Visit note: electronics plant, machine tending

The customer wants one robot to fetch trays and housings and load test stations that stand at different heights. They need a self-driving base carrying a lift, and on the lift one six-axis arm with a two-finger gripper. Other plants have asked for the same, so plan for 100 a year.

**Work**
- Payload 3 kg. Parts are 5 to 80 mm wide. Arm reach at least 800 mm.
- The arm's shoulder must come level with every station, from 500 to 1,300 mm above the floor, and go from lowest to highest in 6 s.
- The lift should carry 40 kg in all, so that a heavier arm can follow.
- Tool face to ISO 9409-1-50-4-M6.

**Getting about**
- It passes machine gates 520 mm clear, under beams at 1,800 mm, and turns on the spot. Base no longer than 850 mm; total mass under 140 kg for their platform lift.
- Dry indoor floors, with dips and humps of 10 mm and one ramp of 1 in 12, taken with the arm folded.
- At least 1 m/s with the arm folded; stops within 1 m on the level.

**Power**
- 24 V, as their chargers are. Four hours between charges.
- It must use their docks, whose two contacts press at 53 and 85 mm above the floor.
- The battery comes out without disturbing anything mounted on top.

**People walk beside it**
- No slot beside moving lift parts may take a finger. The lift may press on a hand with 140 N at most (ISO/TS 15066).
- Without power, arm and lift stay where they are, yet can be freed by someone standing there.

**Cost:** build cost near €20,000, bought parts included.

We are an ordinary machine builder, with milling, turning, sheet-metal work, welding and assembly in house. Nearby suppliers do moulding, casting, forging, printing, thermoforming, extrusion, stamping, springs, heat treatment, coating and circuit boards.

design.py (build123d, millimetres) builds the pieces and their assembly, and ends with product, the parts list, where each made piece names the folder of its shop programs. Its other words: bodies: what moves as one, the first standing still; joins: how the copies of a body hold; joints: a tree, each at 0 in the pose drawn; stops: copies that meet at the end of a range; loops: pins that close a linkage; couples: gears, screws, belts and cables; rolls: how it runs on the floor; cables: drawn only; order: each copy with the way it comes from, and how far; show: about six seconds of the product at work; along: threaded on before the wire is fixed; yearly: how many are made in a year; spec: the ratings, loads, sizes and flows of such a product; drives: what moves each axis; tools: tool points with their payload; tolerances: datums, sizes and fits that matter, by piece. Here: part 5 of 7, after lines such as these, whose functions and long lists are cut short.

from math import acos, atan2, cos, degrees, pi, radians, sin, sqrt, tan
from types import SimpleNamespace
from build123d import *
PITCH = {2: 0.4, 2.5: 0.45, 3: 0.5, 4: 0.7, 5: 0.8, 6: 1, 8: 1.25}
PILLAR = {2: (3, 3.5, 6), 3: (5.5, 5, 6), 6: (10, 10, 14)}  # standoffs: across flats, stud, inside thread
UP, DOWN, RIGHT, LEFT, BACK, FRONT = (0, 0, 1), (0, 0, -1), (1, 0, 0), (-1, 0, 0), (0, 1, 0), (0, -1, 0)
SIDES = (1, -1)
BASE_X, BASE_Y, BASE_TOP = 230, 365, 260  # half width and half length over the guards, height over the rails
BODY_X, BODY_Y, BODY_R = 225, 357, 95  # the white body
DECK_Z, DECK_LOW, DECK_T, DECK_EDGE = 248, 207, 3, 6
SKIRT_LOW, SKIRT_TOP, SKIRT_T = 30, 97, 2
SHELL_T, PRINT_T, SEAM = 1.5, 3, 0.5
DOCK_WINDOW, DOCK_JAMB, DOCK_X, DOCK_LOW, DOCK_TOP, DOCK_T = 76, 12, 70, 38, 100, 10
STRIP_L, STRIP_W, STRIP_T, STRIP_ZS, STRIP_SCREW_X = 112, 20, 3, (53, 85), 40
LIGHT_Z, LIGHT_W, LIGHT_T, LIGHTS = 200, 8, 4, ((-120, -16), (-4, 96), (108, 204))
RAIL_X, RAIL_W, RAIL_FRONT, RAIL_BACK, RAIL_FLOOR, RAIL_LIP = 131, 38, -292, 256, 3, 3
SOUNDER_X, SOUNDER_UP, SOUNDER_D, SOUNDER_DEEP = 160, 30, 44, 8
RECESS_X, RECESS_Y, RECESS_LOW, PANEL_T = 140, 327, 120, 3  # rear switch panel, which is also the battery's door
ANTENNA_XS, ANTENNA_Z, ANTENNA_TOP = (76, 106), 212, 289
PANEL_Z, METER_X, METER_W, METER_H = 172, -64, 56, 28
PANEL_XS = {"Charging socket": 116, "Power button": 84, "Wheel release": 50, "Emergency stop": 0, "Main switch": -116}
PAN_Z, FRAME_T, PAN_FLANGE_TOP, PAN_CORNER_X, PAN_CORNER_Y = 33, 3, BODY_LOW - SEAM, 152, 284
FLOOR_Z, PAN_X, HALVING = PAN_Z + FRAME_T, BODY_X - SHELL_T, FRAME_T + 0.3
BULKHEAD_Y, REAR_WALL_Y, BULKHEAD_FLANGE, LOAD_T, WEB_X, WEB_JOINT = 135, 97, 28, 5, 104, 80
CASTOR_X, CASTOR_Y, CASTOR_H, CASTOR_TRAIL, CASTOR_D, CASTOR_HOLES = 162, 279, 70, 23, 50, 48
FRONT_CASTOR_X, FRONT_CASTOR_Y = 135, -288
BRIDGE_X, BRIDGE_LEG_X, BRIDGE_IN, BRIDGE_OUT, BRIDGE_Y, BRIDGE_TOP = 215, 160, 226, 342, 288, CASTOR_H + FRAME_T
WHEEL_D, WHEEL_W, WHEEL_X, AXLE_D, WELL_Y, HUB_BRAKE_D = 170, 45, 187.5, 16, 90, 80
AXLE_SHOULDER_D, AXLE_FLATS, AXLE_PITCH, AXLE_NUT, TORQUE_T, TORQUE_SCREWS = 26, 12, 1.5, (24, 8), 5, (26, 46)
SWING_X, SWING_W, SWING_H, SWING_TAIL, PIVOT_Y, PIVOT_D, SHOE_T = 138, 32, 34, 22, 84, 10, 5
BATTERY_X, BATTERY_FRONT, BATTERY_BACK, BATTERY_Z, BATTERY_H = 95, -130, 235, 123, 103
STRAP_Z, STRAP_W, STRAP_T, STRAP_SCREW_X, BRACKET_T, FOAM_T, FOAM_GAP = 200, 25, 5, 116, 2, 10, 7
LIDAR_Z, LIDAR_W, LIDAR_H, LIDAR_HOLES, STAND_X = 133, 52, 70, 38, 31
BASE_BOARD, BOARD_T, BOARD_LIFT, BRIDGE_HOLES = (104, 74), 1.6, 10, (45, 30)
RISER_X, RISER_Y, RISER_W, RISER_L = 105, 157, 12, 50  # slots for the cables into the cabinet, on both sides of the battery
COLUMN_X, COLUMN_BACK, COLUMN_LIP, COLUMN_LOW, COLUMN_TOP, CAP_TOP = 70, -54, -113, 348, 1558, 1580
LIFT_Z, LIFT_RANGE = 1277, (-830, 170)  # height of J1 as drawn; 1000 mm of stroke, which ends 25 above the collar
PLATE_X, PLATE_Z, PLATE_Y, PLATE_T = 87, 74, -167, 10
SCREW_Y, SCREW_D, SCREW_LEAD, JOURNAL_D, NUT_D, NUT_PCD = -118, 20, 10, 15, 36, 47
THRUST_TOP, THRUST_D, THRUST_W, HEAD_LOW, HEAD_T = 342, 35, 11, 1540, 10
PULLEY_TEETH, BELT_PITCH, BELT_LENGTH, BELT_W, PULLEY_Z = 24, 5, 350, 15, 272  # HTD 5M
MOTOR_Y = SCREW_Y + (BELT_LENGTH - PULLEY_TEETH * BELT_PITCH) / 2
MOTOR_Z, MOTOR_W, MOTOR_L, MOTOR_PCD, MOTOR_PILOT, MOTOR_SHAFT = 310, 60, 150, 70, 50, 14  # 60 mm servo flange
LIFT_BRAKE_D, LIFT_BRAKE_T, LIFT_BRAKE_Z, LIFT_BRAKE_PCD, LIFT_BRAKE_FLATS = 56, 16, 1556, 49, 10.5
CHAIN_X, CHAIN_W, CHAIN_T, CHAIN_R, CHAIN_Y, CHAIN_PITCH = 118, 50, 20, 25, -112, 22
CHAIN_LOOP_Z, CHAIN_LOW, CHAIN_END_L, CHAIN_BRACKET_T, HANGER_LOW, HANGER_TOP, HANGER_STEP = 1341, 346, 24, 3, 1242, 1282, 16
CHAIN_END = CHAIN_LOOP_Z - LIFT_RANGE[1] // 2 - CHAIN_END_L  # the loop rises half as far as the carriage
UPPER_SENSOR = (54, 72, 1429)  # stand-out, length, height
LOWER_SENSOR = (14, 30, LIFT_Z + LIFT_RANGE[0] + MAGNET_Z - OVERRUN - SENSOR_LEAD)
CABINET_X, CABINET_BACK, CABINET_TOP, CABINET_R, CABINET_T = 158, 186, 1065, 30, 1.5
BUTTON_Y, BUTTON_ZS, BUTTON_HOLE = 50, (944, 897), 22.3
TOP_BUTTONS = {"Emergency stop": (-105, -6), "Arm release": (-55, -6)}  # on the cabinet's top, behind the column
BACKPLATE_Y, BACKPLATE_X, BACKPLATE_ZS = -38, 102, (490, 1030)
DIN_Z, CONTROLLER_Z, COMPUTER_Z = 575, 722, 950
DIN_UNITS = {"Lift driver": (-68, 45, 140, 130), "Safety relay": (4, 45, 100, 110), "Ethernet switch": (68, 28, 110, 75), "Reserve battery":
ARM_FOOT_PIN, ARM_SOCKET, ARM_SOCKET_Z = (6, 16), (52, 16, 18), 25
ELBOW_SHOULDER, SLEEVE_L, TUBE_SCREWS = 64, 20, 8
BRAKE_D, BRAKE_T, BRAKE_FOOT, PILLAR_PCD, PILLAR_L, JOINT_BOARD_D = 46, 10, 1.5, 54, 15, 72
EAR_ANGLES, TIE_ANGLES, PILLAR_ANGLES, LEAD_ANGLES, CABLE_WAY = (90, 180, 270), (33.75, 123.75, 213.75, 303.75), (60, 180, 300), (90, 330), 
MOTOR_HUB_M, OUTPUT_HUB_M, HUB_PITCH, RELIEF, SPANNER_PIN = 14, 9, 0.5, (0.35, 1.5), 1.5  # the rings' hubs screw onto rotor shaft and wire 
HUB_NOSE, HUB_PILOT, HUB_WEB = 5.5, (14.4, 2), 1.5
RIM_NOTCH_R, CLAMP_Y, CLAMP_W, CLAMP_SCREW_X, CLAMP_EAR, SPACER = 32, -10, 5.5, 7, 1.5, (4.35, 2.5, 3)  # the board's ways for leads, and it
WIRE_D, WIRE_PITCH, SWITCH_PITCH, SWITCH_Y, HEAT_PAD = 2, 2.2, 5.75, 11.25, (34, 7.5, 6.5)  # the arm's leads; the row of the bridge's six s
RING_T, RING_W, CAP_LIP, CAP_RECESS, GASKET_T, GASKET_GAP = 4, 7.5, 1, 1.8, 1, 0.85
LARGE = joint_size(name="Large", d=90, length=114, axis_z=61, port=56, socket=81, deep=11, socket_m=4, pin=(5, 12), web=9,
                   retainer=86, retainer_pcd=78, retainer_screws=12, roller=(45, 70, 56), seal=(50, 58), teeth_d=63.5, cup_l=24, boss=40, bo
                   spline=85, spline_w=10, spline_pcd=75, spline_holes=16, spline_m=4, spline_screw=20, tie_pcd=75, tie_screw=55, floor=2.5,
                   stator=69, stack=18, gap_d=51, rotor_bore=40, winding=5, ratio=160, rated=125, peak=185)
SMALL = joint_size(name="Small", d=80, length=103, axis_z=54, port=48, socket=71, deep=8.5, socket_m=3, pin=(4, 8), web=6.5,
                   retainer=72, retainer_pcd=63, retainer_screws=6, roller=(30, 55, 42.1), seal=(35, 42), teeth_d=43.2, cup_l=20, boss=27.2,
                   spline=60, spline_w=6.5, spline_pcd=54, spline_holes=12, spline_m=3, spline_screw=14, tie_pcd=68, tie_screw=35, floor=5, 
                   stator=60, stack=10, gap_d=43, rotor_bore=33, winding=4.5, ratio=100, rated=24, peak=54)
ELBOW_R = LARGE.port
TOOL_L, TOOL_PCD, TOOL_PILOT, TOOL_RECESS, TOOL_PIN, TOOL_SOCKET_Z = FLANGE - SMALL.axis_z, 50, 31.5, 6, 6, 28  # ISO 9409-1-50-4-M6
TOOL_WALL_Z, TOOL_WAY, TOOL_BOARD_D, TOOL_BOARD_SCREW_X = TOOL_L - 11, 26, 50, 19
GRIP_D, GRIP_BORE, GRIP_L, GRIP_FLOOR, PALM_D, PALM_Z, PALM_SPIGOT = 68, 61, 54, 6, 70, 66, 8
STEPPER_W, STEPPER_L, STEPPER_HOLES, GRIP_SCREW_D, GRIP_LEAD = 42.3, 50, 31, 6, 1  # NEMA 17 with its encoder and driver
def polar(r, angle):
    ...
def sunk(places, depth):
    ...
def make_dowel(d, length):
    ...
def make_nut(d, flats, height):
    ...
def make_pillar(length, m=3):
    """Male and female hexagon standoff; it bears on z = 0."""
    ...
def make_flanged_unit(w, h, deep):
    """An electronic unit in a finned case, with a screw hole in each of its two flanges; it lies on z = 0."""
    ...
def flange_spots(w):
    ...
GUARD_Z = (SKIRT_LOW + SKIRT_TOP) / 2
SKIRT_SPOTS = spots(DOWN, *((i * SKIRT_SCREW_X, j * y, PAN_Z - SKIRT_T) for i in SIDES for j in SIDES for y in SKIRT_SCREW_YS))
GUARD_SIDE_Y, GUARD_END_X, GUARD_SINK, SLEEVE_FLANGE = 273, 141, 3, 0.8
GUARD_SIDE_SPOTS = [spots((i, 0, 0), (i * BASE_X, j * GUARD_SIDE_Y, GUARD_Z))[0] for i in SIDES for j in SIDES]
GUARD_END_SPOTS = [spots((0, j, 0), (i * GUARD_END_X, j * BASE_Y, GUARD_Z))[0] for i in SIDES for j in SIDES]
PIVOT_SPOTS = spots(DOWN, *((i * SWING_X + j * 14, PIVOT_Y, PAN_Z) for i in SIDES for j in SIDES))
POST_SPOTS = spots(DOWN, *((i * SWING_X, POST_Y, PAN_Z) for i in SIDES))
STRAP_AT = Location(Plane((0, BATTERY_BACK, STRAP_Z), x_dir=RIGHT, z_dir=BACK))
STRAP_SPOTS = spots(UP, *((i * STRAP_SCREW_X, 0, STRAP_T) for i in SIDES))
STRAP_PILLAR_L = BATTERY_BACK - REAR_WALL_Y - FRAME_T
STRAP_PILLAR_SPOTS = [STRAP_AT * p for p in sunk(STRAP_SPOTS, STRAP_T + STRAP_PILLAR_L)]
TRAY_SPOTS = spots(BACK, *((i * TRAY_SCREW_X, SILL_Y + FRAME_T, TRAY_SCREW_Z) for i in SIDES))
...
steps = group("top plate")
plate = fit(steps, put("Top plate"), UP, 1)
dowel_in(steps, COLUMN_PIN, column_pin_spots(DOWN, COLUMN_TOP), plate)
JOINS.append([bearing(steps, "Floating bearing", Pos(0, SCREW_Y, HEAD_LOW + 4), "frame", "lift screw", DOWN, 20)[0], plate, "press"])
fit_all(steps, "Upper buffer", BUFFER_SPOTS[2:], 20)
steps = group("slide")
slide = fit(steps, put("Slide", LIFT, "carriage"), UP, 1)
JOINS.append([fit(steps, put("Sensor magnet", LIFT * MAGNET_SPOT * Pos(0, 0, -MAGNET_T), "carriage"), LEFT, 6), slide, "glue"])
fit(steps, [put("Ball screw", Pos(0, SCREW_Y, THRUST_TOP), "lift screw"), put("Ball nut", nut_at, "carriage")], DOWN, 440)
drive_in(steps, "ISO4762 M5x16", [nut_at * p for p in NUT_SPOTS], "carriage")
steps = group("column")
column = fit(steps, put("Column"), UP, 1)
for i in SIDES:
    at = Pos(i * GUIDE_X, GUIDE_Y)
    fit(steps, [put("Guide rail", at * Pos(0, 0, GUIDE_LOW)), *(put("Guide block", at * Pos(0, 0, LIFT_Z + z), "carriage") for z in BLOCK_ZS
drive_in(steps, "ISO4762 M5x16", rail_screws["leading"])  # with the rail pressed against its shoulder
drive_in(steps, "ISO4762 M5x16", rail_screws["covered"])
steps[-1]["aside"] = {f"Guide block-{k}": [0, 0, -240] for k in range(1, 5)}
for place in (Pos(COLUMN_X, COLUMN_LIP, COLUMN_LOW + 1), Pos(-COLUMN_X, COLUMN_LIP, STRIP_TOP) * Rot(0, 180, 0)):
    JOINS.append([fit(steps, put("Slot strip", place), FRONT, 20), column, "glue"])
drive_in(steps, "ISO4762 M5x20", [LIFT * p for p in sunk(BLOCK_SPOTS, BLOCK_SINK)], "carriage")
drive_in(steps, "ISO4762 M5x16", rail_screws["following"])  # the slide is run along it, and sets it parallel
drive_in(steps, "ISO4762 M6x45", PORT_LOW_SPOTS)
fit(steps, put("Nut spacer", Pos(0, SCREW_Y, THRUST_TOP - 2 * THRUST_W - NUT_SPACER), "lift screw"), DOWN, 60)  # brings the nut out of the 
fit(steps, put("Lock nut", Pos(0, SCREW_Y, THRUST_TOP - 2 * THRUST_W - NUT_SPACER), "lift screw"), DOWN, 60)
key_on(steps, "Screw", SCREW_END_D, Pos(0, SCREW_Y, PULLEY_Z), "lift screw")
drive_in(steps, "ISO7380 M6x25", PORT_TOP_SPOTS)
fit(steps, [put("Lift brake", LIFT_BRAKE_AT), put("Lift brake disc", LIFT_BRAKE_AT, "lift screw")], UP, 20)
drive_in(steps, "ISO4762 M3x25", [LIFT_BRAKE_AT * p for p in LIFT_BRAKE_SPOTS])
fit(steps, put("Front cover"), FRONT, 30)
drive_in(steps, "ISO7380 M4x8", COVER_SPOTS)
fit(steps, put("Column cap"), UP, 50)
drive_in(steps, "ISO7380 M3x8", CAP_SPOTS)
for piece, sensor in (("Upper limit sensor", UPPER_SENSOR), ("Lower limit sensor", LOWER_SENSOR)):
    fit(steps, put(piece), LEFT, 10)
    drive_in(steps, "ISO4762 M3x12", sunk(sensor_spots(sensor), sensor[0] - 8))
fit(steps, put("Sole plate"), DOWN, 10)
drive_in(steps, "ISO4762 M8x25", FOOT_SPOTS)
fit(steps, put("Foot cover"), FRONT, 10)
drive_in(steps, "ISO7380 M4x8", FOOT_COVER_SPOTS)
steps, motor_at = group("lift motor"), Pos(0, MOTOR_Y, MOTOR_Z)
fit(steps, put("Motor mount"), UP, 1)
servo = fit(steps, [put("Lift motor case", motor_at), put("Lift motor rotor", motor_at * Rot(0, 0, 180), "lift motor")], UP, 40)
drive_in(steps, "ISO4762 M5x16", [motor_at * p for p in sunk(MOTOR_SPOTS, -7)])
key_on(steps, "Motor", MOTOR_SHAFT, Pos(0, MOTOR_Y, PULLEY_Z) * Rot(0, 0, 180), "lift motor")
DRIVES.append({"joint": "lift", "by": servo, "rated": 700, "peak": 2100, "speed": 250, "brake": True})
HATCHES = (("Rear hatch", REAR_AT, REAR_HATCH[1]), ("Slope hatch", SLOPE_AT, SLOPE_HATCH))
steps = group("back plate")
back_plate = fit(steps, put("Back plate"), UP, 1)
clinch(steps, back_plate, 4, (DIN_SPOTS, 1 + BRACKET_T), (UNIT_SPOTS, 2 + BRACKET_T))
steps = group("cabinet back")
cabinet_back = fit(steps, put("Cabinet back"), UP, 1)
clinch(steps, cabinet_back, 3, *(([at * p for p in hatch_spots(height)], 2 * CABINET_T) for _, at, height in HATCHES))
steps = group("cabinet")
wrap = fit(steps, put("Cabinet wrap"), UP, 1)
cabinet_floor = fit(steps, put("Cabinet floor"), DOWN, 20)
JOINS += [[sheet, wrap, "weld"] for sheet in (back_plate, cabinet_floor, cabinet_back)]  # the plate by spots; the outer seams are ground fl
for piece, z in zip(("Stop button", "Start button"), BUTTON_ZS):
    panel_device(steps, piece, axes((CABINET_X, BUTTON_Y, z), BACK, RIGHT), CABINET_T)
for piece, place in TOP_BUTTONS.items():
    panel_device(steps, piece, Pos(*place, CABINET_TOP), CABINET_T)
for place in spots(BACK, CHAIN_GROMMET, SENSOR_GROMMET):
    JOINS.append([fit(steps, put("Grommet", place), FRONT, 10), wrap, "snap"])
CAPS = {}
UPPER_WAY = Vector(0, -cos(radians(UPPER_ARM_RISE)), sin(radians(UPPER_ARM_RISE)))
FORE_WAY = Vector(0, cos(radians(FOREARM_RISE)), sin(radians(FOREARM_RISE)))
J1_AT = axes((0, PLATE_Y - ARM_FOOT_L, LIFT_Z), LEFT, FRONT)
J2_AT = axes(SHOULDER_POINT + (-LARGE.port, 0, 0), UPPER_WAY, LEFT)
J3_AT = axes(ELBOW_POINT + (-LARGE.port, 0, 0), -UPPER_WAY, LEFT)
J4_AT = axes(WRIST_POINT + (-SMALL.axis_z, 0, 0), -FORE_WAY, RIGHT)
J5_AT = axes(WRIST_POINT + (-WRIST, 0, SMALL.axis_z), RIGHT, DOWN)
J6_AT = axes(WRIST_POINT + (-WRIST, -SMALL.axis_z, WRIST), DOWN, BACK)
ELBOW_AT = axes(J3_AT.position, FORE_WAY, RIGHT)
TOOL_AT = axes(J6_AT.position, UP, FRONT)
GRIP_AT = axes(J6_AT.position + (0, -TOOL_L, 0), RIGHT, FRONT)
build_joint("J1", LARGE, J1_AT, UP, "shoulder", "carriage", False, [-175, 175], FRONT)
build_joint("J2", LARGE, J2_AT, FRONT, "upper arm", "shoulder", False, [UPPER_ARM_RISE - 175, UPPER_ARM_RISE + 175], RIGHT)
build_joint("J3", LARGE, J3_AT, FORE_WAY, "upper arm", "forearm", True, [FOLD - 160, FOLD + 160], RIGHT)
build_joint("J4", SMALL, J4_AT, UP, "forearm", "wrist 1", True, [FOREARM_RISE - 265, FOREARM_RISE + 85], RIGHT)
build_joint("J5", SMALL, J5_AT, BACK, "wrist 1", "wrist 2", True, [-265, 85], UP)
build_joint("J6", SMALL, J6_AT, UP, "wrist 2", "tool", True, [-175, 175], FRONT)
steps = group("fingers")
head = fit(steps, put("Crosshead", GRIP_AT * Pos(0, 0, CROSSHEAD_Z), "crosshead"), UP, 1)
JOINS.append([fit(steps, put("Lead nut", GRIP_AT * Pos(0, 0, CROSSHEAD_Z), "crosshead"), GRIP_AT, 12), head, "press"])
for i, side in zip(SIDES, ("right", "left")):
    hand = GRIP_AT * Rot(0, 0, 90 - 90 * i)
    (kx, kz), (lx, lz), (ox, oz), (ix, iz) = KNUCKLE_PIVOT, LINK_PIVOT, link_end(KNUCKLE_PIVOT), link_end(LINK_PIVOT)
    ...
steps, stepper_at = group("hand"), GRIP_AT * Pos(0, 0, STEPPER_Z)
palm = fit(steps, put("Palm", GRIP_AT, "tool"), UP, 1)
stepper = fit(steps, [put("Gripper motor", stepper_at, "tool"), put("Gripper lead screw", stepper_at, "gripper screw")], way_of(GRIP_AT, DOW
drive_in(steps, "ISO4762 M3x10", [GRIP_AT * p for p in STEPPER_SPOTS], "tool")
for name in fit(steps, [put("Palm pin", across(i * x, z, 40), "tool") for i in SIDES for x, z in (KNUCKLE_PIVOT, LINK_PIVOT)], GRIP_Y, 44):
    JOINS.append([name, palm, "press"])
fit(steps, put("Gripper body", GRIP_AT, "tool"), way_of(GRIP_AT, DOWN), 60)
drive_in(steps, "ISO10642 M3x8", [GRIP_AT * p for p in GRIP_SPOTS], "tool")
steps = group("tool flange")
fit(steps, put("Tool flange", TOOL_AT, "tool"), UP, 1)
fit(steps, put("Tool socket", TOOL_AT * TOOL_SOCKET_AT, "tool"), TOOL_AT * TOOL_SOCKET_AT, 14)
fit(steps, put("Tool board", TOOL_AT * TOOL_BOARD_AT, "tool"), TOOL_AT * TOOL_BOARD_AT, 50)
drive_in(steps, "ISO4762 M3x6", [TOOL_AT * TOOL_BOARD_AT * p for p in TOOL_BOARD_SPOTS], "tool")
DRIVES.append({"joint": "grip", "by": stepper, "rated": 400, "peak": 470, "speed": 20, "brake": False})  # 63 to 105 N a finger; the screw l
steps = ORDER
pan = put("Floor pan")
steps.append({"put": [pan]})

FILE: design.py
clinch(steps, pan, 4, (SKIRT_SPOTS, SKIRT_T + FRAME_T), (POWER_SPOTS, 2 + FRAME_T), (GUARD_SIDE_SPOTS, BASE_X - PAN_X + FRAME_T),
       (GUARD_END_SPOTS[::2], BASE_Y - BODY_Y + FRAME_T), (GUARD_END_SPOTS[1::2], BASE_Y - BODY_Y + SHELL_T + FRAME_T))
webs = fit(steps, [put("Frame web", Pos(i * WEB_X, 0)) for i in SIDES], UP, 70)
for name in WELDED:
    fit(steps, f"@{name}", UP, 200)
fit(steps, "@rear sill", UP, 70)
JOINS += [[sheet, pan, "weld"] for sheet in (*webs, *WELDED.values(), sill)] + [[web, sheet, "weld"] for web in webs for sheet in WELDED.values()]  # MAG stitches
JOINS.append([fit(steps, put("Dock lead grommet", axes((-STRIP_SCREW_X, -BRIDGE_IN, STRIP_ZS[0] - 1), RIGHT, BACK)), BACK, 8), WELDED["front bridge"], "snap"])
for k, (i, side) in enumerate(zip(SIDES, ("right", "left"))):
    arm, wheel, hub = f"{side} swing arm", f"{side} wheel", axes((i * WHEEL_X, 0, WHEEL_D / 2), (0, i, 0), (i, 0, 0))
    steps.append({"put": [f"@{arm}"], "path": [[0, 0, 64], [0, 400, 0]]})
    drive_in(steps, "ISO7380 M6x16", PIVOT_SPOTS[2 * k:2 * k + 2] + POST_SPOTS[k:k + 1])
    motor = fit(steps, [put("Hub motor stator", hub, arm), put("Hub motor rotor", hub, wheel), put("Tyre", hub, wheel)], (i, 0, 0), 110)
    fit(steps, put("Axle nut", axes((i * (SWING_X - SWING_W / 2 - TORQUE_T), 0, WHEEL_D / 2), BACK, (-i, 0, 0)), arm), (-i, 0, 0), 20)  # 60 N m
    hinge(wheel, arm, wheel, Pos(hub.position) * Rot(0, 90, 0))
    DRIVES.append({"joint": wheel, "by": motor[:2], "rated": 6, "peak": 18, "speed": 880, "brake": True})  # the two brakes hold 8 N m each; a slope of 1 in 12 asks 4
    WHEELS.append([wheel, motor[2]])
for k, (i, j, on) in enumerate(((1, -1, "frame"), (-1, -1, "frame"), (1, 1, "right swing arm"), (-1, 1, "left swing arm")), 1):
    at = Pos(i * CASTOR_X, CASTOR_Y, CASTOR_H) * Rot(0, 0, 180) if j > 0 else Pos(i * FRONT_CASTOR_X, FRONT_CASTOR_Y, CASTOR_H)  # each wheel is swung toward its end of the base
    fork, wheel = f"castor {k}", f"castor wheel {k}"
    axle = at * axes((0, -CASTOR_TRAIL, CASTOR_D / 2 - CASTOR_H), BACK, RIGHT)
    parts = fit(steps, [put("Castor plate", at, on), put("Castor fork", at, fork), put("Castor wheel", axle, wheel)], DOWN, 45)
    for length in (10, 16):  # the longer ones reach into a swing arm
        drive_in(steps, f"ISO7380 M6x{length}", [at * p for p in CASTOR_SPOTS if (j > 0 and i * p.position.X > 0) == (length == 16)], on)
    hinge(fork, on, fork, at)
    hinge(wheel, fork, wheel, axle)
    WHEELS.append([wheel, parts[2]])
for piece, _, x, y in FLOOR_UNITS:
    fit(steps, put(piece, Pos(x, y, FLOOR_Z)), UP, 110)
drive_in(steps, "ISO7380 M4x8", POWER_SPOTS)
fit(steps, [put("Board pillar", p) for p in BOARD_SPOTS], UP, 10)
fit(steps, put("Base board", Pos(BOARD_X, BOARD_Y, FLOOR_Z + BOARD_LIFT)), UP, 20)
drive_in(steps, "ISO4762 M3x6", sunk(BOARD_SPOTS, -BOARD_LIFT - BOARD_T))
steps.append({"put": ["@battery tray"], "path": [[0, 0, 26], [0, 500, 0]]})
drive_in(steps, "ISO7380 M4x8", TRAY_SPOTS)
fit_all(steps, "Strap pillar", STRAP_PILLAR_SPOTS, 14)
fit(steps, "@lidar", UP, 20)
drive_in(steps, "ISO4762 M3x6", [Pos(0, -BRIDGE_Y) * p for p in sunk(BRIDGE_SPOTS, -BRACKET_T)])
fit(steps, "@dock", FRONT, 30)
drive_in(steps, "ISO10642 M4x16", DOCK_SPOTS)
fit(steps, put("Nose"), UP, 200)
drive_in(steps, "ISO7380 M4x8", NOSE_SPOTS)
for i, side in zip(SIDES, ("Right", "Left")):
    fit(steps, f"@{side} corner", FRONT, 240)
drive_in(steps, "ISO7380 M4x8", CORNER_SPOTS)
fit(steps, "@load plate", UP, 20)
drive_in(steps, "ISO10642 M6x12", LOAD_SPOTS)
fit(steps, "@body shell", UP, 220)
drive_in(steps, "ISO10642 M3x8", DECK_SPOTS)
fit(steps, [put("Deck rail", Pos(i * RAIL_X, 0, DECK_Z)) for i in SIDES], UP, 10)
drive_in(steps, "ISO7380 M4x12", RAIL_SPOTS)
for p in CABINET_FLOOR_SPOTS:
    fit(steps, put("Slot nut", p * Pos(0, 0, -BRACKET_T - RAIL_LIP)), BACK, RAIL_BACK - p.position.Y + 10)

# ---- final assembly: lift and cabinet
fit(steps, "@column", UP, 20)
drive_in(steps, "ISO4762 M8x25", sunk(SOLE_SPOTS, 9))
fit(steps, "@lift motor", UP, 60)
steps.append({"put": [put("Belt", Pos(0, SCREW_Y, PULLEY_Z + 2.5))], "in_place": "wound"})  # endless: it comes in on the motor's pulley, and slides up onto the screw's with the mount pushed forward
drive_in(steps, "ISO4762 M5x55", MOUNT_SPOTS)
fit(steps, "@cabinet", UP, 260)
drive_in(steps, "ISO7380 M5x10", BRACE_SPOTS)
drive_in(steps, "ISO7380 M5x8", CABINET_FLOOR_SPOTS)
rail = fit(steps, put("DIN rail", BACKPLATE_AT * Pos(0, DIN_Z)), BACK, 240)
drive_in(steps, "ISO7380 M4x6", DIN_SPOTS)
for piece, (x, *sizes) in DIN_UNITS.items():
    JOINS.append([fit(steps, put(piece, BACKPLATE_AT * Pos(x, DIN_Z)), BACK, 240), rail, "snap"])
for piece, z, unit in (("Arm controller", CONTROLLER_Z, CONTROLLER), ("Computer", COMPUTER_Z, COMPUTER)):
    fit(steps, put(piece, BACKPLATE_AT * Pos(0, z)), BACK, 240)
    drive_in(steps, "ISO7380 M4x6", [BACKPLATE_AT * Pos(0, z) * p for p in flange_spots(unit[0])])
for piece, at, height in HATCHES:
    fit(steps, put(piece, at), at, 10)
    drive_in(steps, "ISO7380 M3x6", [at * p for p in hatch_spots(height)])
fit(steps, put("Carriage plate", LIFT, "carriage"), FRONT, 10)
drive_in(steps, "ISO4762 M5x14", [LIFT * p for p in sunk(PLATE_SPOTS, 5.4)], "carriage")
fit(steps, put("Chain hanger", HERE, "carriage"), RIGHT, 10)
drive_in(steps, "ISO10642 M3x8", HANGER_SPOTS, "carriage")
fit(steps, put("Chain anchor"), RIGHT, 10)
drive_in(steps, "ISO7380 M4x8", ANCHOR_SPOTS)
fit(steps, [put("Drag chain"), put("Drag chain end", HERE, "carriage")], UP, 60)
drive_in(steps, "ISO7380 M3x6", CHAIN_LOW_SPOTS)
drive_in(steps, "ISO7380 M3x6", CHAIN_END_SPOTS, "carriage")


# ---- final assembly: the arm from its foot to the gripper
def plug_in(what, place, s, way, body):
    """A spigot goes into a socket, onto its two dowels, and the radial screws hold it."""
    fit(steps, what, way, 30)
    drive_in(steps, f"ISO10642 M{s.socket_m}x12", [place * p for p in socket_spots(s)], body)


def sleeve(name, s, place, body):
    """A tube's sleeve with its dowels."""
    pinned = group(name)
    dowel_in(pinned, s.pin, [place * p for p in spigot_pin_spots(s, UP, s.deep)], fit(pinned, put(f"{s.name} sleeve", place, body), UP, 1), body)
    return f"@{name}"


foot_at = LIFT * ARM_FOOT_AT
fit(steps, put("Arm socket", LIFT * ARM_SOCKET_AT, "carriage"), FRONT, 10)
drive_in(steps, "ISO7380 M4x8", [LIFT * ARM_SOCKET_AT * p for p in flange_spots(ARM_SOCKET[0])], "carriage")
dowel_in(steps, ARM_FOOT_PIN, [foot_at * p * Rot(180, 0, 0) for p in ARM_FOOT_PIN_SPOTS], "Carriage plate-1", "carriage")
fit(steps, put("Arm foot", foot_at, "carriage"), FRONT, 30)  # both faces are masked from the powder
drive_in(steps, "ISO4762 M6x20", [foot_at * p for p in ARM_FOOT_SPOTS], "carriage")
plug_in("@J1", foot_at * ARM_FOOT_TOP, LARGE, FRONT, "carriage")
plug_in("@J2", J1_AT * port_at(LARGE), LARGE, LEFT, "shoulder")
near, far = J2_AT * port_at(LARGE), J3_AT * port_at(LARGE)
plug_in(sleeve("shoulder sleeve", LARGE, near, "upper arm"), near, LARGE, UPPER_WAY, "upper arm")
tube_at = axes(near.position, LEFT, UPPER_WAY)
fit(steps, put("Upper arm tube", tube_at, "upper arm"), UPPER_WAY, 30)
fit(steps, sleeve("elbow sleeve", LARGE, far, "upper arm"), UPPER_WAY, 30)
drive_in(steps, "ISO10642 M4x10", [tube_at * p for z in (SLEEVE_L / 2, UPPER_TUBE_L - SLEEVE_L / 2) for p in tube_spots(LARGE, z)], "upper arm")
plug_in("@J3", far, LARGE, UPPER_WAY, "upper arm")
plug_in(put("Elbow", ELBOW_AT, "forearm"), ELBOW_AT, LARGE, RIGHT, "forearm")
tube_at, far = ELBOW_AT * ELBOW_END, J4_AT * port_at(SMALL)
fit(steps, put("Forearm tube", tube_at, "forearm"), FORE_WAY, 30)
fit(steps, sleeve("wrist sleeve", SMALL, far, "forearm"), FORE_WAY, 30)
drive_in(steps, "ISO10642 M4x10", [tube_at * p for z in (SLEEVE_L / 2, FOREARM_TUBE_L - SLEEVE_L / 2) for p in tube_spots(SMALL, z)], "forearm")
plug_in("@J4", far, SMALL, FORE_WAY, "forearm")
plug_in("@J5", J5_AT * port_at(SMALL), SMALL, LEFT, "wrist 1")
plug_in("@J6", J6_AT * port_at(SMALL), SMALL, UP, "wrist 2")
plug_in("@tool flange", TOOL_AT, SMALL, FRONT, "tool")
adapter = fit(steps, put("Gripper adapter", GRIP_AT, "tool"), FRONT, 20)
JOINS.append([fit(steps, put("Tool dowel", GRIP_AT * TOOL_DOWEL[0] * Pos(0, 0, -GRIP_FLOOR), "tool"), FRONT, 20), adapter, "press"])
drive_in(steps, "ISO7380 M6x16", [GRIP_AT * p for p in sunk(TOOL_SPOTS, -GRIP_FLOOR)], "tool")
fit(steps, "@hand", FRONT, 50)
drive_in(steps, "ISO10642 M3x8", [GRIP_AT * p for p in ADAPTER_SPOTS], "tool")
for name, (s, at, case) in CAPS.items():  # the joints are closed once their leads are plugged
    clamp_at = at * Pos(0, 0, s.board_z) * CLAMP_AT
    fit(steps, put("Lead clamp", clamp_at, case), at, 15)
    fit_all(steps, "Screw ISO4762 M2x5", [clamp_at * p for p in CLAMP_SPOTS], 15, case)
    fit(steps, put(f"{s.name} gasket", at * Pos(0, 0, s.end + (GASKET_GAP - GASKET_T) / 2), case), at, 10)
    fit(steps, f"@{name} cap" if s is LARGE else put("Small cap", at * Pos(0, 0, s.end + GASKET_GAP), case), at, 10)
    fit(steps, put(f"{s.name} cap ring", at * Pos(0, 0, s.end + GASKET_GAP), case), at, 10)
    fit_all(steps, "Screw ISO4762 M2x8", [at * p for p in ring_spots(s, s.end + GASKET_GAP + RING_T - 2.1)], 20, case)

# ---- last, what comes off for service: skirts and guards, and the switch panel over fuses and battery
for i in SIDES:
    fit(steps, put("Skirt", Rot(0, 0, 90 - 90 * i)), (i, 0, 0), 40)
    for j in SIDES:
        fit(steps, put("Corner guard", axes((0, 0, GUARD_Z), (i, 0, 0), (0, 0, i * j))), (0.7071 * i, 0.7071 * j, 0), 30)
drive_in(steps, "ISO7380 M4x8", SKIRT_SPOTS)
for piece, places, length in (("Short guard sleeve", GUARD_SIDE_SPOTS, 10), ("Long guard sleeve", GUARD_END_SPOTS, 12)):
    fit_all(steps, piece, sunk(places, GUARD_SINK), 10)
    drive_in(steps, f"ISO7380 M4x{length}", sunk(places, GUARD_SINK - SLEEVE_FLANGE))
fit(steps, put("Battery"), BACK, 490)
fit(steps, put("Battery strap", STRAP_AT), BACK, 130)
drive_in(steps, "ISO7380 M6x16", [STRAP_AT * p for p in STRAP_SPOTS])
fit(steps, "@switch panel", BACK, 80)
drive_in(steps, "ISO10642 M3x16", PANEL_SPOTS)
drive_in(steps, "ISO7380 M4x10", SILL_SPOTS)


# ======================================================================== cables
# The ties that hold them to the frame, and their plugs at the bought units, aren't drawn
def cable(d, colour, *legs):
    """A cable through corners, each bent to a radius of 3.2 d. A leg is (body, point, point, ...)."""
    way, through = [(body, Vector(p)) for body, *points in legs for p in points], []
    for k, (body, here) in enumerate(way):
        runs = [(way[j + 1][1] - way[j][1]).normalized() for j in (k - 1, k) if 0 <= j < len(way) - 1]
        cut = 3.2 * d * tan(acos(min(1, runs[0].dot(runs[-1]))) / 2)
        for point, run in ((here - runs[0] * cut, runs[0]), (here + runs[-1] * cut, runs[-1])):
            if not through or (point - Vector(through[-1][1])).length > 0.5:
                through.append([body, [round(v, 2) for v in point], [round(v, 4) for v in run]])
    CABLES.append({"d": d, "finish": f"{colour} rubber", "through": through})


def wire(d, colour, *points):
    cable(d, colour, ("frame", *points))


def local(place, *points):
    return [(place * Pos(p)).position for p in points]


# ---- arm: + 48 V and 0 V (1.5 mm2 each) and a lead of three cores (the CAN pair and the hold line) run side by side from board to board, and twist in the wire tubes.
# Their crimped contacts pass the wire tube singly, and then click into one keyed, latching plug; the motor's plug has another key. Each lead is clamped where it leaves its tube.
# The PTFE wrap that covers them there isn't drawn
PLUG_Z, PORT_PLUG, TUBE_PLUG, MOTOR_PLUG, BRAKE_PLUG, TOOL_PLUG, PHASE_PITCH = BOARD_T + SPACER[1], 28, 14, 29, 30.5, 7, 5  # height of the leads, and radii of the plugs' ends


def tube_way(s, at, k):
    """From the board's socket through the clamp and down into the wire tube."""
    z, v = s.board_z + PLUG_Z, -k * WIRE_PITCH
    return local(at, (v, -TUBE_PLUG, z), (v, 0, z), (v, 0, s.board_z - 8))


def port_way(s, at, k):
    """From the side port through the window and along the motor's groove to the socket."""
    lane, z, v = s.groove_r + 3, s.board_z + PLUG_Z, k * WIRE_PITCH
    return local(at, (s.port + 8, v, s.axis_z), (lane, v, s.axis_z), (lane, v, z), (PORT_PLUG, v, z))


def through_joint(s, at, case, k, mate_s, mate_at, mate):
    """From one joint's board through its output into the port of the next."""
    return (case, *tube_way(s, at, k)), (mate, *port_way(mate_s, mate_at, k))


CHAIN_UP_Y, CHAIN_DOWN_Y, GROOVE_Y = CHAIN_Y + CHAIN_R - 1, CHAIN_Y - CHAIN_R + 1, PLATE_Y + PLATE_T - 2.5
UNIT_Y, CONTROLLER_X = BACKPLATE_Y + 30, CONTROLLER[0] / 2 - 12

for k, colour in ((1, "red"), (0, "blue"), (-1, "black")):
    v = k * WIRE_PITCH
    x, groove = CHAIN_GROMMET[0] + v, LIFT_Z + PLATE_GROOVE_Z + 8.5 - v
    arch = [(x, CHAIN_Y + u, CHAIN_LOOP_Z + w) for u, w in (polar((CHAIN_R - 1) / cos(radians(22.5)), a) for a in (22.5, 67.5, 112.5, 157.5))]
    cable(WIRE_D, colour, ("frame", (CONTROLLER_X, UNIT_Y, CONTROLLER_Z + v), (x, UNIT_Y, CONTROLLER_Z + v), (x, UNIT_Y, CHAIN_GROMMET[2]), (x, CHAIN_UP_Y, CHAIN_GROMMET[2]), *arch[:2]),
          ("carriage", *arch[2:], (x, CHAIN_DOWN_Y, CHAIN_END - 14), (x, GROOVE_Y, CHAIN_END - 14), (x, GROOVE_Y, groove), (v, GROOVE_Y, groove), (v, PLATE_Y - 9, groove), (v, PLATE_Y - 9, LIFT_Z + ARM_SOCKET_Z - ARM_SOCKET[1] / 2)))
    cable(WIRE_D, colour, ("carriage", *local(LIFT * ARM_SOCKET_AT, (v, 0, ARM_SOCKET[2] - 4), (v, 0, ARM_SOCKET[2] + 10)), *local(J1_AT, (0, v, -25), (0, v, 16))), ("shoulder", *reversed(tube_way(LARGE, J1_AT, k))))
    cable(WIRE_D, colour, *through_joint(LARGE, J2_AT, "upper arm", k, LARGE, J1_AT, "shoulder"))
    cable(WIRE_D, colour, ("upper arm", *reversed(port_way(LARGE, J2_AT, k)), *port_way(LARGE, J3_AT, k)))
    cable(WIRE_D, colour, ("upper arm", *tube_way(LARGE, J3_AT, k)),
          ("forearm", *local(ELBOW_AT, (0, v, -16), (0, v, 24), (32, v, ELBOW_R), (100, v, ELBOW_R)), *port_way(SMALL, J4_AT, k)))
    cable(WIRE_D, colour, *through_joint(SMALL, J4_AT, "forearm", k, SMALL, J5_AT, "wrist 1"))
    cable(WIRE_D, colour, *through_joint(SMALL, J5_AT, "wrist 1", k, SMALL, J6_AT, "wrist 2"))
    cable(WIRE_D, colour, ("wrist 2", *tube_way(SMALL, J6_AT, k)), ("tool", *local(TOOL_AT * TOOL_BOARD_AT, (-v, 0, TOOL_WALL_Z + 16), (-v, 0, PLUG_Z), (-v, -TOOL_PLUG, PLUG_Z))))
TOOL_HEADER_Y, TOOL_PLUG_H = 13, 10
cable(WIRE_D, "grey", ("tool", *local(TOOL_AT, (0, 11 - SMALL.r, TOOL_SOCKET_Z), (0, -24, TOOL_SOCKET_Z)), *local(TOOL_AT * TOOL_BOARD_AT, (0, 17, BOARD_T + 1), (0, TOOL_HEADER_Y, BOARD_T + 1))))
plug, motor_back = TOOL_WALL_Z + TOOL_PLUG_H - TOOL_L, STEPPER_Z - STEPPER_L  # the gripper's lead has a turn of slack, so that it is unplugged with the gripper lifted off
turn = [(*polar(11.5, 60 * k - 90), 5.5 + 0.5 * k) for k in range(6)]
cable(WIRE_D, "black", ("tool", *local(GRIP_AT, (-5, 2, plug), (-5, 2, 5.5), *turn, (-2, -10, motor_back - 0.6))))
for s, at, case in CAPS.values():
    z, lane = s.board_z + PLUG_Z, RIM_NOTCH_R + 2.2
    for d, colour, u, v, end in ((1.5, "yellow", 0, 1.6, PHASE_PITCH), (1.5, "green", 0, 0, 0), (1.5, "blue", 0, -1.6, -PHASE_PITCH), (1, "white", 1.4, 0.8, PHASE_PITCH / 2)):  # phases, 1 mm2 in PTFE; the thermistor's pair
        cable(d, colour, (case, *local(at * Rot(0, 0, LEAD_ANGLES[0]), (LEAD_R + u, v, s.rear_z - 1), (LEAD_R + u, v, s.brake_z + 6), (lane, end, s.brake_z + 12), (lane, end, z), (MOTOR_PLUG, end, z))))
    z = s.board_z + BOARD_T + 1
    for v, colour in ((-0.75, "red"), (0.75, "black")):  # the brake's coil
        cable(1, colour, (case, *local(at * Rot(0, 0, LEAD_ANGLES[1]), (BRAKE_D / 2, v, s.brake_z + 7), (lane, v, s.brake_z + 7), (lane, v, z), (BRAKE_PLUG, v, z))))

# ---- base; the leads of the switch panel come up beside the battery's way and hang in loops, so that they are laid aside with it
UNIT_AT = [Vector(x, y, FLOOR_Z + unit[2]) for _, unit, x, y in FLOOR_UNITS]
CONVERTER_TOP, DRIVER_TOP, PRECHARGE_TOP, SECOND_TOP, FIRST_TOP, FUSE_TOP, BRANCH_TOP = UNIT_AT
CONVERTER_BACK, FUSE_FRONT = CONVERTER_TOP.Y + CONVERTER[1] / 2, FUSE_TOP.Y - FUSE_BLOCK[1] / 2
DEVICE_Y, LOOP_Y, UNDER_Z, LANE_Z = RECESS_Y - 36, RECESS_Y - 49, BATTERY_Z - 12, 85
HEADER_Z, HEADER_YS = FLOOR_Z + BOARD_LIFT + BOARD_T + 8, (BOARD_Y - 30, BOARD_Y + 30)  # the base board's two rows of sockets
SWITCH_X, STOP_X, CHARGE_X, BUTTON_X, RELEASE_X = (PANEL_XS[name] for name in ("Main switch", "Emergency stop", "Charging socket", "Power button", "Wheel release"))


def onto(top, dx, dy, z=UNDER_Z):
    """Down from under the battery onto a unit's terminal."""
    return (top.X + dx, top.Y + dy, z), (top.X + dx, top.Y + dy, top.Z)


def header(x, row, z=UNDER_Z - 6):
    return (BOARD_X + x, HEADER_YS[row], z), (BOARD_X + x, HEADER_YS[row], HEADER_Z)


def from_panel(x, k=0, y=DEVICE_Y):
    """From the back of a device to the nearer side, and down outside the tray; k sets the leads one behind another."""
    loop, side = LOOP_Y - 4 * k, RISER_X if x > 0 else -RISER_X
    return (x, y, PANEL_Z), (x, loop, PANEL_Z), *([(x, loop, UNDER_Z)] if abs(x) > RISER_X else [(side, loop, PANEL_Z), (side, loop, UNDER_Z)])


def from_front(x, z, y):
    """Through both bulkheads, over a rocker, and down beside the battery at y."""
    return (x, -BULKHEAD_Y + 10, z), (x, RISER_Y + 30, z), (108 if x > 0 else -108, y, UNDER_Z)


for dx, colour in ((-8, "red"), (8, "black")):  # 10 mm2 in silicone
    wire(6, colour, (BATTERY_SOCKET_X + dx, BATTERY_BACK + 9, BATTERY_SOCKET_Z), (BATTERY_SOCKET_X + dx, BATTERY_BACK + 9, UNDER_Z + 3), *onto(FUSE_TOP, dx - 28, -10, UNDER_Z + 3))
wire(3, "grey", (SWITCH_X, DEVICE_Y, PANEL_Z), (SWITCH_X, LOOP_Y - 16, PANEL_Z), (BATTERY_SOCKET_X - 45, BATTERY_BACK + 9, BATTERY_SOCKET_Z + 10), (BATTERY_SOCKET_X - 20, BATTERY_BACK + 9, BATTERY_SOCKET_Z + 10))
wire(6, "red", (FUSE_TOP.X - FUSE_BLOCK[0] / 2 + 12, FUSE_TOP.Y, 60), (FIRST_TOP.X + CONTACTOR[0] / 2 - 12, FIRST_TOP.Y, 60))
wire(6, "red", (FIRST_TOP.X, FIRST_TOP.Y - CONTACTOR[1] / 2, 60), (SECOND_TOP.X, SECOND_TOP.Y + CONTACTOR[1] / 2, 60))
for x in (-84, -52):  # from both studs of the second contactor to the branch fuses
    wire(6, "red", (x, SECOND_TOP.Y - CONTACTOR[1] / 2, 56), (x, BRANCH_TOP.Y + BRANCH_FUSES[1] / 2, 56))
wire(6, "red", *reversed(onto(BRANCH_TOP, 2, -12, LANE_Z + 6)), (BRANCH_TOP.X + 2, CONVERTER_BACK, LANE_Z + 6))
wire(5, "red", *reversed(onto(BRANCH_TOP, 12, -12, LANE_Z + 4)), *onto(DRIVER_TOP, -50, 30, LANE_Z + 4))  # 6 mm2
wire(6, "black", (14, FUSE_FRONT, 60), (14, FUSE_FRONT - 14, 60), (-20, 222, LANE_Z), (-20, CONVERTER_BACK, LANE_Z))
wire(5, "black", (24, FUSE_FRONT, 60), (24, FUSE_FRONT - 14, 60), (-10, 222, LANE_Z + 10), *onto(DRIVER_TOP, -10, 30, LANE_Z + 10))
for y in (130, 138):  # the precharge bridges the second contactor, through a fuse in each lead
    wire(2, "red", (BRANCH_TOP.X + BRANCH_FUSES[0] / 2 - 12, y, 52), (PRECHARGE_TOP.X - PRECHARGE[0] / 2 + 12, y, 52))
for i, side in zip(SIDES, ("right", "left")):
    cable(4.5, "black", (f"{side} swing arm", (i * (WHEEL_X - 10), 0, WHEEL_D / 2), (i * (WEB_X - 8), 0, WHEEL_D / 2)), ("frame", (i * 72, 28, LANE_Z + 6), *onto(DRIVER_TOP, i * 30, -16, LANE_Z + 6)))
    horn = local(SLOT_WALL.location, (i * SOUNDER_X, SOUNDER_UP, -SOUNDER_DEEP), (i * SOUNDER_X, SOUNDER_UP, -36))
    wire(2, "grey", *horn, (i * 140, -80, 165), *from_front(i * 140, 165, 236)[1:], *header(i * 36, 1))
    strip = i * (LIGHT_X - LIGHT_T - 1)
    wire(2, "white", (strip, LIGHTS[-1][1], LIGHT_Z), (strip, LIGHTS[-1][1] + 4, LIGHT_Z), (strip - i * 8, 235, LIGHT_Z - 10), (i * 130, 245, 140), (i * 108, 245, UNDER_Z), *header(i * 26, 1))
    dock, colour = (i * STRIP_SCREW_X, DOCK_FACE + DOCK_T - 1.3, STRIP_ZS[i > 0]), "red" if i > 0 else "black"
    wire(3, colour, dock, (dock[0], -208, dock[2]), (i * 62, -195, 134), (i * 119, -160, 134), *from_front(i * 119, 134, 205), *header(i * 2.5 - 30, 0))
    wire(3, colour, *from_panel(CHARGE_X + i * 3 - 3, (1 + i) // 2), *onto(FUSE_TOP, 30 + i * 3, 17))
    wire(3, colour, *reversed(onto(FUSE_TOP, i * 2.5 - 5, -15, UNDER_Z - 12)), *header(i * 2.5 - 14, 0, UNDER_Z - 12))
wire(3, "grey", *from_panel(BUTTON_X, 2), *header(32, 0))
wire(3, "grey", *from_panel(METER_X, 0, RECESS_Y - 24), *onto(FUSE_TOP, 0, 17))
wire(3, "grey", *from_panel(RELEASE_X + 5, 3), *onto(FUSE_TOP, 16, 6))  # the wheel release: its feed, its lead to both brakes, and its break contacts in the stop loop
wire(3, "orange", *from_panel(RELEASE_X, 4), (60, 130, LANE_Z + 12), *onto(DRIVER_TOP, 40, 30, LANE_Z + 12))
wire(3, "yellow", *from_panel(RELEASE_X - 5)[:2], *reversed(from_panel(STOP_X + 5)[:2]))
wire(3, "blue", *reversed(onto(DRIVER_TOP, 56, 30, LANE_Z)), *header(20, 0, LANE_Z))
LIDAR_BACK = -BRIDGE_Y + LIDAR_W / 2
wire(3, "grey", (-8, LIDAR_BACK, LIDAR_Z + 7), (-8, -200, LIDAR_Z + 7), (-124, -170, LIDAR_Z + 7), *from_front(-124, LIDAR_Z + 7, 220), *header(-14, 1))

# ---- from the base up into the cabinet, and within it
DIN_X = {name: -sizes[0] for name, sizes in DIN_UNITS.items()}
DIN_LOW, DIN_TOP = ({name: DIN_Z + j * sizes[2] / 2 for name, sizes in DIN_UNITS.items()} for j in (-1, 1))


def riser(i, k, z=UNDER_Z):
    """The foot of the k-th cable in the slot on side i."""
    return i * RISER_X, RISER_Y - RISER_L / 2 + 5 + 6.5 * k, z


def to_rail(i, k, z, unit, dx, y):
    """Up through the deck, and at the height z across to the lower terminals of a unit on the rail."""
    return riser(i, k, z), (DIN_X[unit] + dx, y, z + 12), (DIN_X[unit] + dx, y, DIN_LOW[unit])


def to_computer(x, dz):
    return (x, 70, COMPUTER_Z + dz - 60), (x, 70, COMPUTER_Z + dz), (x, BACKPLATE_Y + COMPUTER[2], COMPUTER_Z + dz)


for k, colour in enumerate(("red", "black")):  # 48 V, 4 mm2
    wire(4, colour, (20 - 8 * k, CONVERTER_BACK, LANE_Z - 8), (20 - 8 * k, riser(1, k)[1], LANE_Z - 8), riser(1, k, LANE_Z - 8), *to_rail(1, k, 470, "Lift driver", 10 - 10 * k, 45))
wire(4, "grey", *reversed(onto(FUSE_TOP, 20, -15)), riser(1, 2), riser(1, 2, 760), *to_computer(25, -45))
wire(3, "blue", *reversed(header(6, 0)), riser(1, 3, UNDER_Z - 6), riser(1, 3, 760), *to_computer(35, -35))
wire(3, "grey", *reversed(onto(FUSE_TOP, 30, -15, UNDER_Z + 5)), riser(1, 4, UNDER_Z + 5), *to_rail(1, 4, 480, "Reserve battery", -6, 30))  # 24 V, which it passes on to the lift driver and the arm release
for k, x in enumerate(ANTENNA_XS, 5):
    wire(2, "black", (x, RECESS_Y - 8, ANTENNA_Z), (x, LOOP_Y + 10, ANTENNA_Z), (RISER_X, LOOP_Y - 15, ANTENNA_Z + 6), riser(1, k, ANTENNA_Z + 6), riser(1, k, 760), *to_computer(10 * k - 5, -25))
wire(4, "green", (8, LIDAR_BACK, LIDAR_Z + 7), (8, -180, LIDAR_Z + 7), (-130, -160, LIDAR_Z + 7), (-130, -100, LIDAR_Z + 15), (-130, REAR_WALL_Y + 5, LIDAR_Z + 15), riser(-1, 0, LIDAR_Z + 22), *to_rail(-1, 0, 450, "Ethernet switch", 0, 5))
for k, (top, dx) in enumerate(((PRECHARGE_TOP, -14), (SECOND_TOP, -7), (FIRST_TOP, 0)), 1):  # coils, and the contactors' mirror contacts
    wire(3, "orange", *reversed(onto(top, 10, 10)), riser(-1, k), *to_rail(-1, k, 462 + 4 * k, "Safety relay", dx, 48))
wire(4, "grey", *reversed(onto(FUSE_TOP, 10, -15, UNDER_Z + 6)), riser(-1, 4, UNDER_Z + 6), *to_rail(-1, 4, 480, "Safety relay", 7, 40))
wire(3, "yellow", *reversed(onto(DRIVER_TOP, -30, 38, LANE_Z + 15)), (-30, riser(-1, 5)[1], LANE_Z + 15), riser(-1, 5, LANE_Z + 15), *to_rail(-1, 5, 486, "Safety relay", -7, 30))  # the wheels' stop line
wire(4, "yellow", *from_panel(STOP_X, 1)[:3], riser(-1, 6, PANEL_Z), *to_rail(-1, 6, 492, "Safety relay", 14, 48))


def jumper(d, colour, a, b, y, rise):
    """Between the upper terminals of two units on the rail."""
    top = max(DIN_TOP[a[0]], DIN_TOP[b[0]]) + rise
    wire(d, colour, *((DIN_X[unit] + dx, y, z or DIN_TOP[unit]) for (unit, dx), z in ((a, 0), (a, top), (b, top), (b, 0))))


for dx, colour in ((-16, "red"), (-8, "black")):
    wire(4, colour, (DIN_X["Lift driver"] + dx, UNIT_Y, DIN_TOP["Lift driver"]), (DIN_X["Lift driver"] + dx, UNIT_Y, CONTROLLER_Z - CONTROLLER[1] / 2))
wire(3, "yellow", (DIN_X["Safety relay"], UNIT_Y, DIN_TOP["Safety relay"]), (DIN_X["Safety relay"], UNIT_Y, CONTROLLER_Z - CONTROLLER[1] / 2))
jumper(3, "grey", ("Safety relay", -4), ("Ethernet switch", 0), 8, 12)
jumper(3, "yellow", ("Safety relay", 4), ("Lift driver", 12), 48, 26)
jumper(3, "grey", ("Reserve battery", 6), ("Lift driver", -4), 20, 12)  # 24 V for its logic, both brakes and both sensors
wire(3, "blue", (DIN_X["Lift driver"], UNIT_Y, DIN_TOP["Lift driver"]), (DIN_X["Lift driver"], UNIT_Y, CONTROLLER_Z - CONTROLLER[1] / 2))
wire(4, "green", (DIN_X["Ethernet switch"], UNIT_Y - 12, DIN_TOP["Ethernet switch"]), (DIN_X["Ethernet switch"], UNIT_Y - 12, CONTROLLER_Z - CONTROLLER[1] / 2))
wire(4, "green", (DIN_X["Ethernet switch"], BACKPLATE_Y + DIN_UNITS["Ethernet switch"][3], DIN_Z + 20), (DIN_X["Ethernet switch"], 70, DIN_Z + 20), *to_computer(DIN_X["Ethernet switch"], -40)[1:])
for d, colour, z, dx, y in ((6, "orange", 105, -8, 68), (5, "green", 130, 8, 62)):  # power and brake, encoder
    wire(d, colour, (0, MOTOR_Y + MOTOR_W / 2 + 13, MOTOR_Z + z), (0, y, MOTOR_Z + z), (DIN_X["Lift driver"] + dx, y, MOTOR_Z + z), (DIN_X["Lift driver"] + dx, y, DIN_LOW["Lift driver"]))
for z, dx in zip(BUTTON_ZS, (-5, 5)):
    wire(3, "yellow", (CABINET_X - 36, BUTTON_Y, z), (90, BUTTON_Y, z), (DIN_X["Safety relay"] + dx, 38, 800), (DIN_X["Safety relay"] + dx, 38, DIN_TOP["Safety relay"]))
for d, colour, piece, dy, unit, dx in ((4, "yellow", "Emergency stop", 0, "Safety relay", -14), (3, "grey", "Arm release", 5, "Reserve battery", 0), (3, "orange", "Arm release", 0, "Lift driver", 4)):
    x, y = TOP_BUTTONS[piece]
    wire(d, colour, (x, y + dy, CABINET_TOP - 36), (x, y + dy, 1015), (x, 30 + dy, 1015), (x, 44 + dy, 800), (DIN_X[unit] + dx, 44 + dy, 700), (DIN_X[unit] + dx, 44 + dy, DIN_TOP[unit]))
x, y = TOP_BUTTONS["Arm release"]
wire(3, "orange", (x - 5, y, CABINET_TOP - 36), (x - 5, y, 1015), (x - 5, 28, 1015), (x - 5, 28, 860), (x - 5, UNIT_Y, 820), (x - 5, UNIT_Y, CONTROLLER_Z + CONTROLLER[1] / 2))
lid, outside, outlet = COLUMN_TOP + HEAD_T + 2, -COLUMN_X - 1, -COLUMN_X - LOWER_SENSOR[0] / 2


def into_groove(j):
    """From the upper sensor's top (1) or bottom (-1) across into the column's groove."""
    z = UPPER_SENSOR[2] + j * UPPER_SENSOR[1] / 2
    return (outlet, SENSOR_Y, z), (outlet, SENSOR_Y, z + j * 10), (outside, GROOVE_MID, z + j * 40)


wire(2, "orange", Vector(0, SCREW_Y, lid) + Vector(polar(LIFT_BRAKE_D / 2, 145)), (BRAKE_LEAD_X, BRAKE_LEAD_Y, lid), (BRAKE_LEAD_X, BRAKE_LEAD_Y, BRAKE_LEAD_Z + 1), (outside, GROOVE_MID, BRAKE_LEAD_Z + 1),
     *reversed(into_groove(1)))  # the screw's brake, to the upper sensor's junction box
gx, _, gz = SENSOR_GROMMET
for j, way in ((1, [*into_groove(-1), (outside, GROOVE_MID, gz + 2), (gx, GROOVE_MID, gz + 2)]),  # down the column's groove
               (-1, [(outlet, SENSOR_Y, LOWER_SENSOR[2] + LOWER_SENSOR[1] / 2), (outlet, SENSOR_Y, gz - 2), (gx, -82, gz - 2)])):
    end = (DIN_X["Lift driver"] + j * 6, -20)
    wire(3, "black", *way, (gx, end[1], gz + j * 2), (-55, end[1], 478 + j * 2), (*end, 478 + j * 2), (*end, DIN_LOW["Lift driver"]))


# ======================================================================== the product
HUB_MOTOR = "brushless hub motor 170 x 45, 24 V 200 W, 6 N m, with tyre, 4096-line encoder and spring-applied brake 8 N m; axle 16 with shoulder, two flats and M16 x 1.5"
CASTOR = "swivel castor, top plate 60 x 60, 50 x 20 polyurethane, 60 kg"
GUIDE = "profile rail and carriage 20, standard, 1180 long, 17.8 kN"
BALL_SCREW = "ball screw and nut 20 x 10, thread 1202 long, ends machined"
LIFT_MOTOR = "servo motor 60 mm, 48 V 400 W, 1.27 N m, with 24 V brake and absolute encoder"
LIFT_BRAKE = "spring-applied brake 1.5 N m, 24 V 7 W, bore 12 with flats, 56 x 16"  # 50 kg on the screw make 0.8 N m
LARGE_ROLLER, SMALL_ROLLER = "crossed roller bearing 45 x 70 x 10, split outer ring, 11.3 kN", "crossed roller bearing 30 x 55 x 10, split outer ring, 8.36 kN"
LARGE_REDUCER = "strain wave reducer, high-torque cup component set 25, 160 to 1, 87 N m at 2000 rpm, 140 mean, 229 peak, boss with dowel holes, hub bore 15"
SMALL_REDUCER = "strain wave reducer, cup component set 17, 100 to 1, 24 N m, boss with dowel holes, hub bore 15"
LARGE_MOTOR, SMALL_MOTOR = "frameless torque motor 69 x 18, bore 40, 48 V, 1.24 N m at 15.5 A, 5700 rpm unloaded, with thermistor", "frameless torque motor 60 x 10, bore 33, 48 V, 0.5 N m, with thermistor"
BRAKE = "thin spring-applied brake 0.8 N m, 24 V 4 W, bore 16 with flats, 46 x 10"
GRIP_MOTOR = "closed-loop stepper NEMA 17, 12 to 48 V 1.4 A, 0.26 N m, 50 long with encoder and CAN driver, lead screw Tr6 x 1 and nut, 470 N"
DRAG_CHAIN = "drag chain 15 x 40, R25, with end brackets, brass inserts and cable combs"
BUFFER_STUD = [{"male": True, "d": 6, "pitch": PITCH[6], "from": [0, 0, 0], "to": [0, 0, -18]}]
PANEL_THREAD = [{"male": True, "d": 22, "pitch": 1, "from": [0, 0, 0], "to": [0, 0, -16]}]


def made(folder, material, finish, **more):
    return {"folder": folder, "material": material, "finish": finish, **more}


def bought(name, material, finish, grams, **more):
    return {"bought": name, "material": material, "finish": finish, "grams": grams, **more}


def female(places, m, depth):
    return [{"male": False, "d": m, "pitch": PITCH[m], "from": list(p.position), "to": list((p * Pos(0, 0, -depth)).position)} for p in places]


def thread(male, d, pitch, start, end):
    """A thread on the piece's own axis."""
    return [{"male": male, "d": d, "pitch": pitch, "from": [0, 0, start], "to": [0, 0, end]}]


def shaft_thread(s):
    return thread(True, MOTOR_HUB_M, HUB_PITCH, s.encoder_z - HUB_NOSE + HUB_PILOT[1] + RELIEF[1], s.encoder_z + HUB_WEB)


def tube_thread(s):
    return thread(True, OUTPUT_HUB_M, HUB_PITCH, s.encoder_z + RELIEF[1], s.board_z - 1)


def pillar_threads(length, m=3):
    return female([Pos(0, 0, length)], m, PILLAR[m][2]) + [{"male": True, "d": m, "pitch": PITCH[m], "from": [0, 0, 0], "to": [0, 0, -PILLAR[m][1]]}]

def copies(piece, shape):
    return [place * shape for place in PLACES[piece]]


if __name__ == "__main__":
    assembly = Compound(children=[
        *copies("Floor pan", make_floor_pan()),  # Floor pan
        *copies("Bulkhead", make_bulkhead()),  # Bulkhead
        *copies("Frame web", make_frame_web()),  # Frame web
        *copies("Castor bridge", make_castor_bridge()),  # Castor bridge
        *copies("Rear sill", make_rear_sill()),  # Rear sill
        *copies("Load plate", make_load_plate()),  # Load plate
        *copies("Swing arm", make_swing_arm()),  # Swing arm
        *copies("Torque plate", make_torque_plate()),  # Torque plate
        *copies("Pivot block", make_pivot_block()),  # Pivot block
        *copies("Pivot bush", make_pivot_bush()),  # Pivot bush
        *copies("Pivot pin", make_dowel(PIVOT_D, PIVOT_W)),  # Pivot pin
        *copies("Castor shoe", make_castor_shoe()),  # Castor shoe
        *copies("Stop post", make_stop_post()),  # Stop post
        *copies("Stop cap", make_stop_cap()),  # Stop cap
        *copies("Hub motor stator", make_hub_stator()),  # Hub motor stator
        *copies("Hub motor rotor", make_hub_rotor()),  # Hub motor rotor
        *copies("Tyre", make_tyre()),  # Tyre
        *copies("Axle nut", make_nut(AXLE_D, *AXLE_NUT)),  # Axle nut
        *copies("Castor plate", make_castor_plate()),  # Castor plate
        *copies("Castor fork", make_castor_fork()),  # Castor fork
        *copies("Castor wheel", make_castor_wheel()),  # Castor wheel
        *copies("Battery", make_battery()),  # Battery
        *copies("Battery tray", make_battery_tray()),  # Battery tray
        *copies("Battery strap", make_battery_strap()),  # Battery strap
        *copies("Strap pillar", make_pillar(STRAP_PILLAR_L, 6)),  # Strap pillar
        *copies("Battery foam", make_battery_foam()),  # Battery foam
        *copies("Lidar stand", make_lidar_stand()),  # Lidar stand
        *copies("Lidar", make_lidar()),  # Lidar
        *copies("Dock block", make_dock_block()),  # Dock block
        *copies("Contact strip", make_contact_strip()),  # Contact strip
        *copies("Wheel driver", make_flanged_unit(*WHEEL_DRIVER)),  # Wheel driver
        *copies("Contactor", make_flanged_unit(*CONTACTOR)),  # Contactor
        *copies("Precharge", make_flanged_unit(*PRECHARGE)),  # Precharge
        *copies("Converter", make_flanged_unit(*CONVERTER)),  # Converter
        *copies("Fuse block", make_flanged_unit(*FUSE_BLOCK)),  # Fuse block
        *copies("Branch fuses", make_flanged_unit(*BRANCH_FUSES)),  # Branch fuses
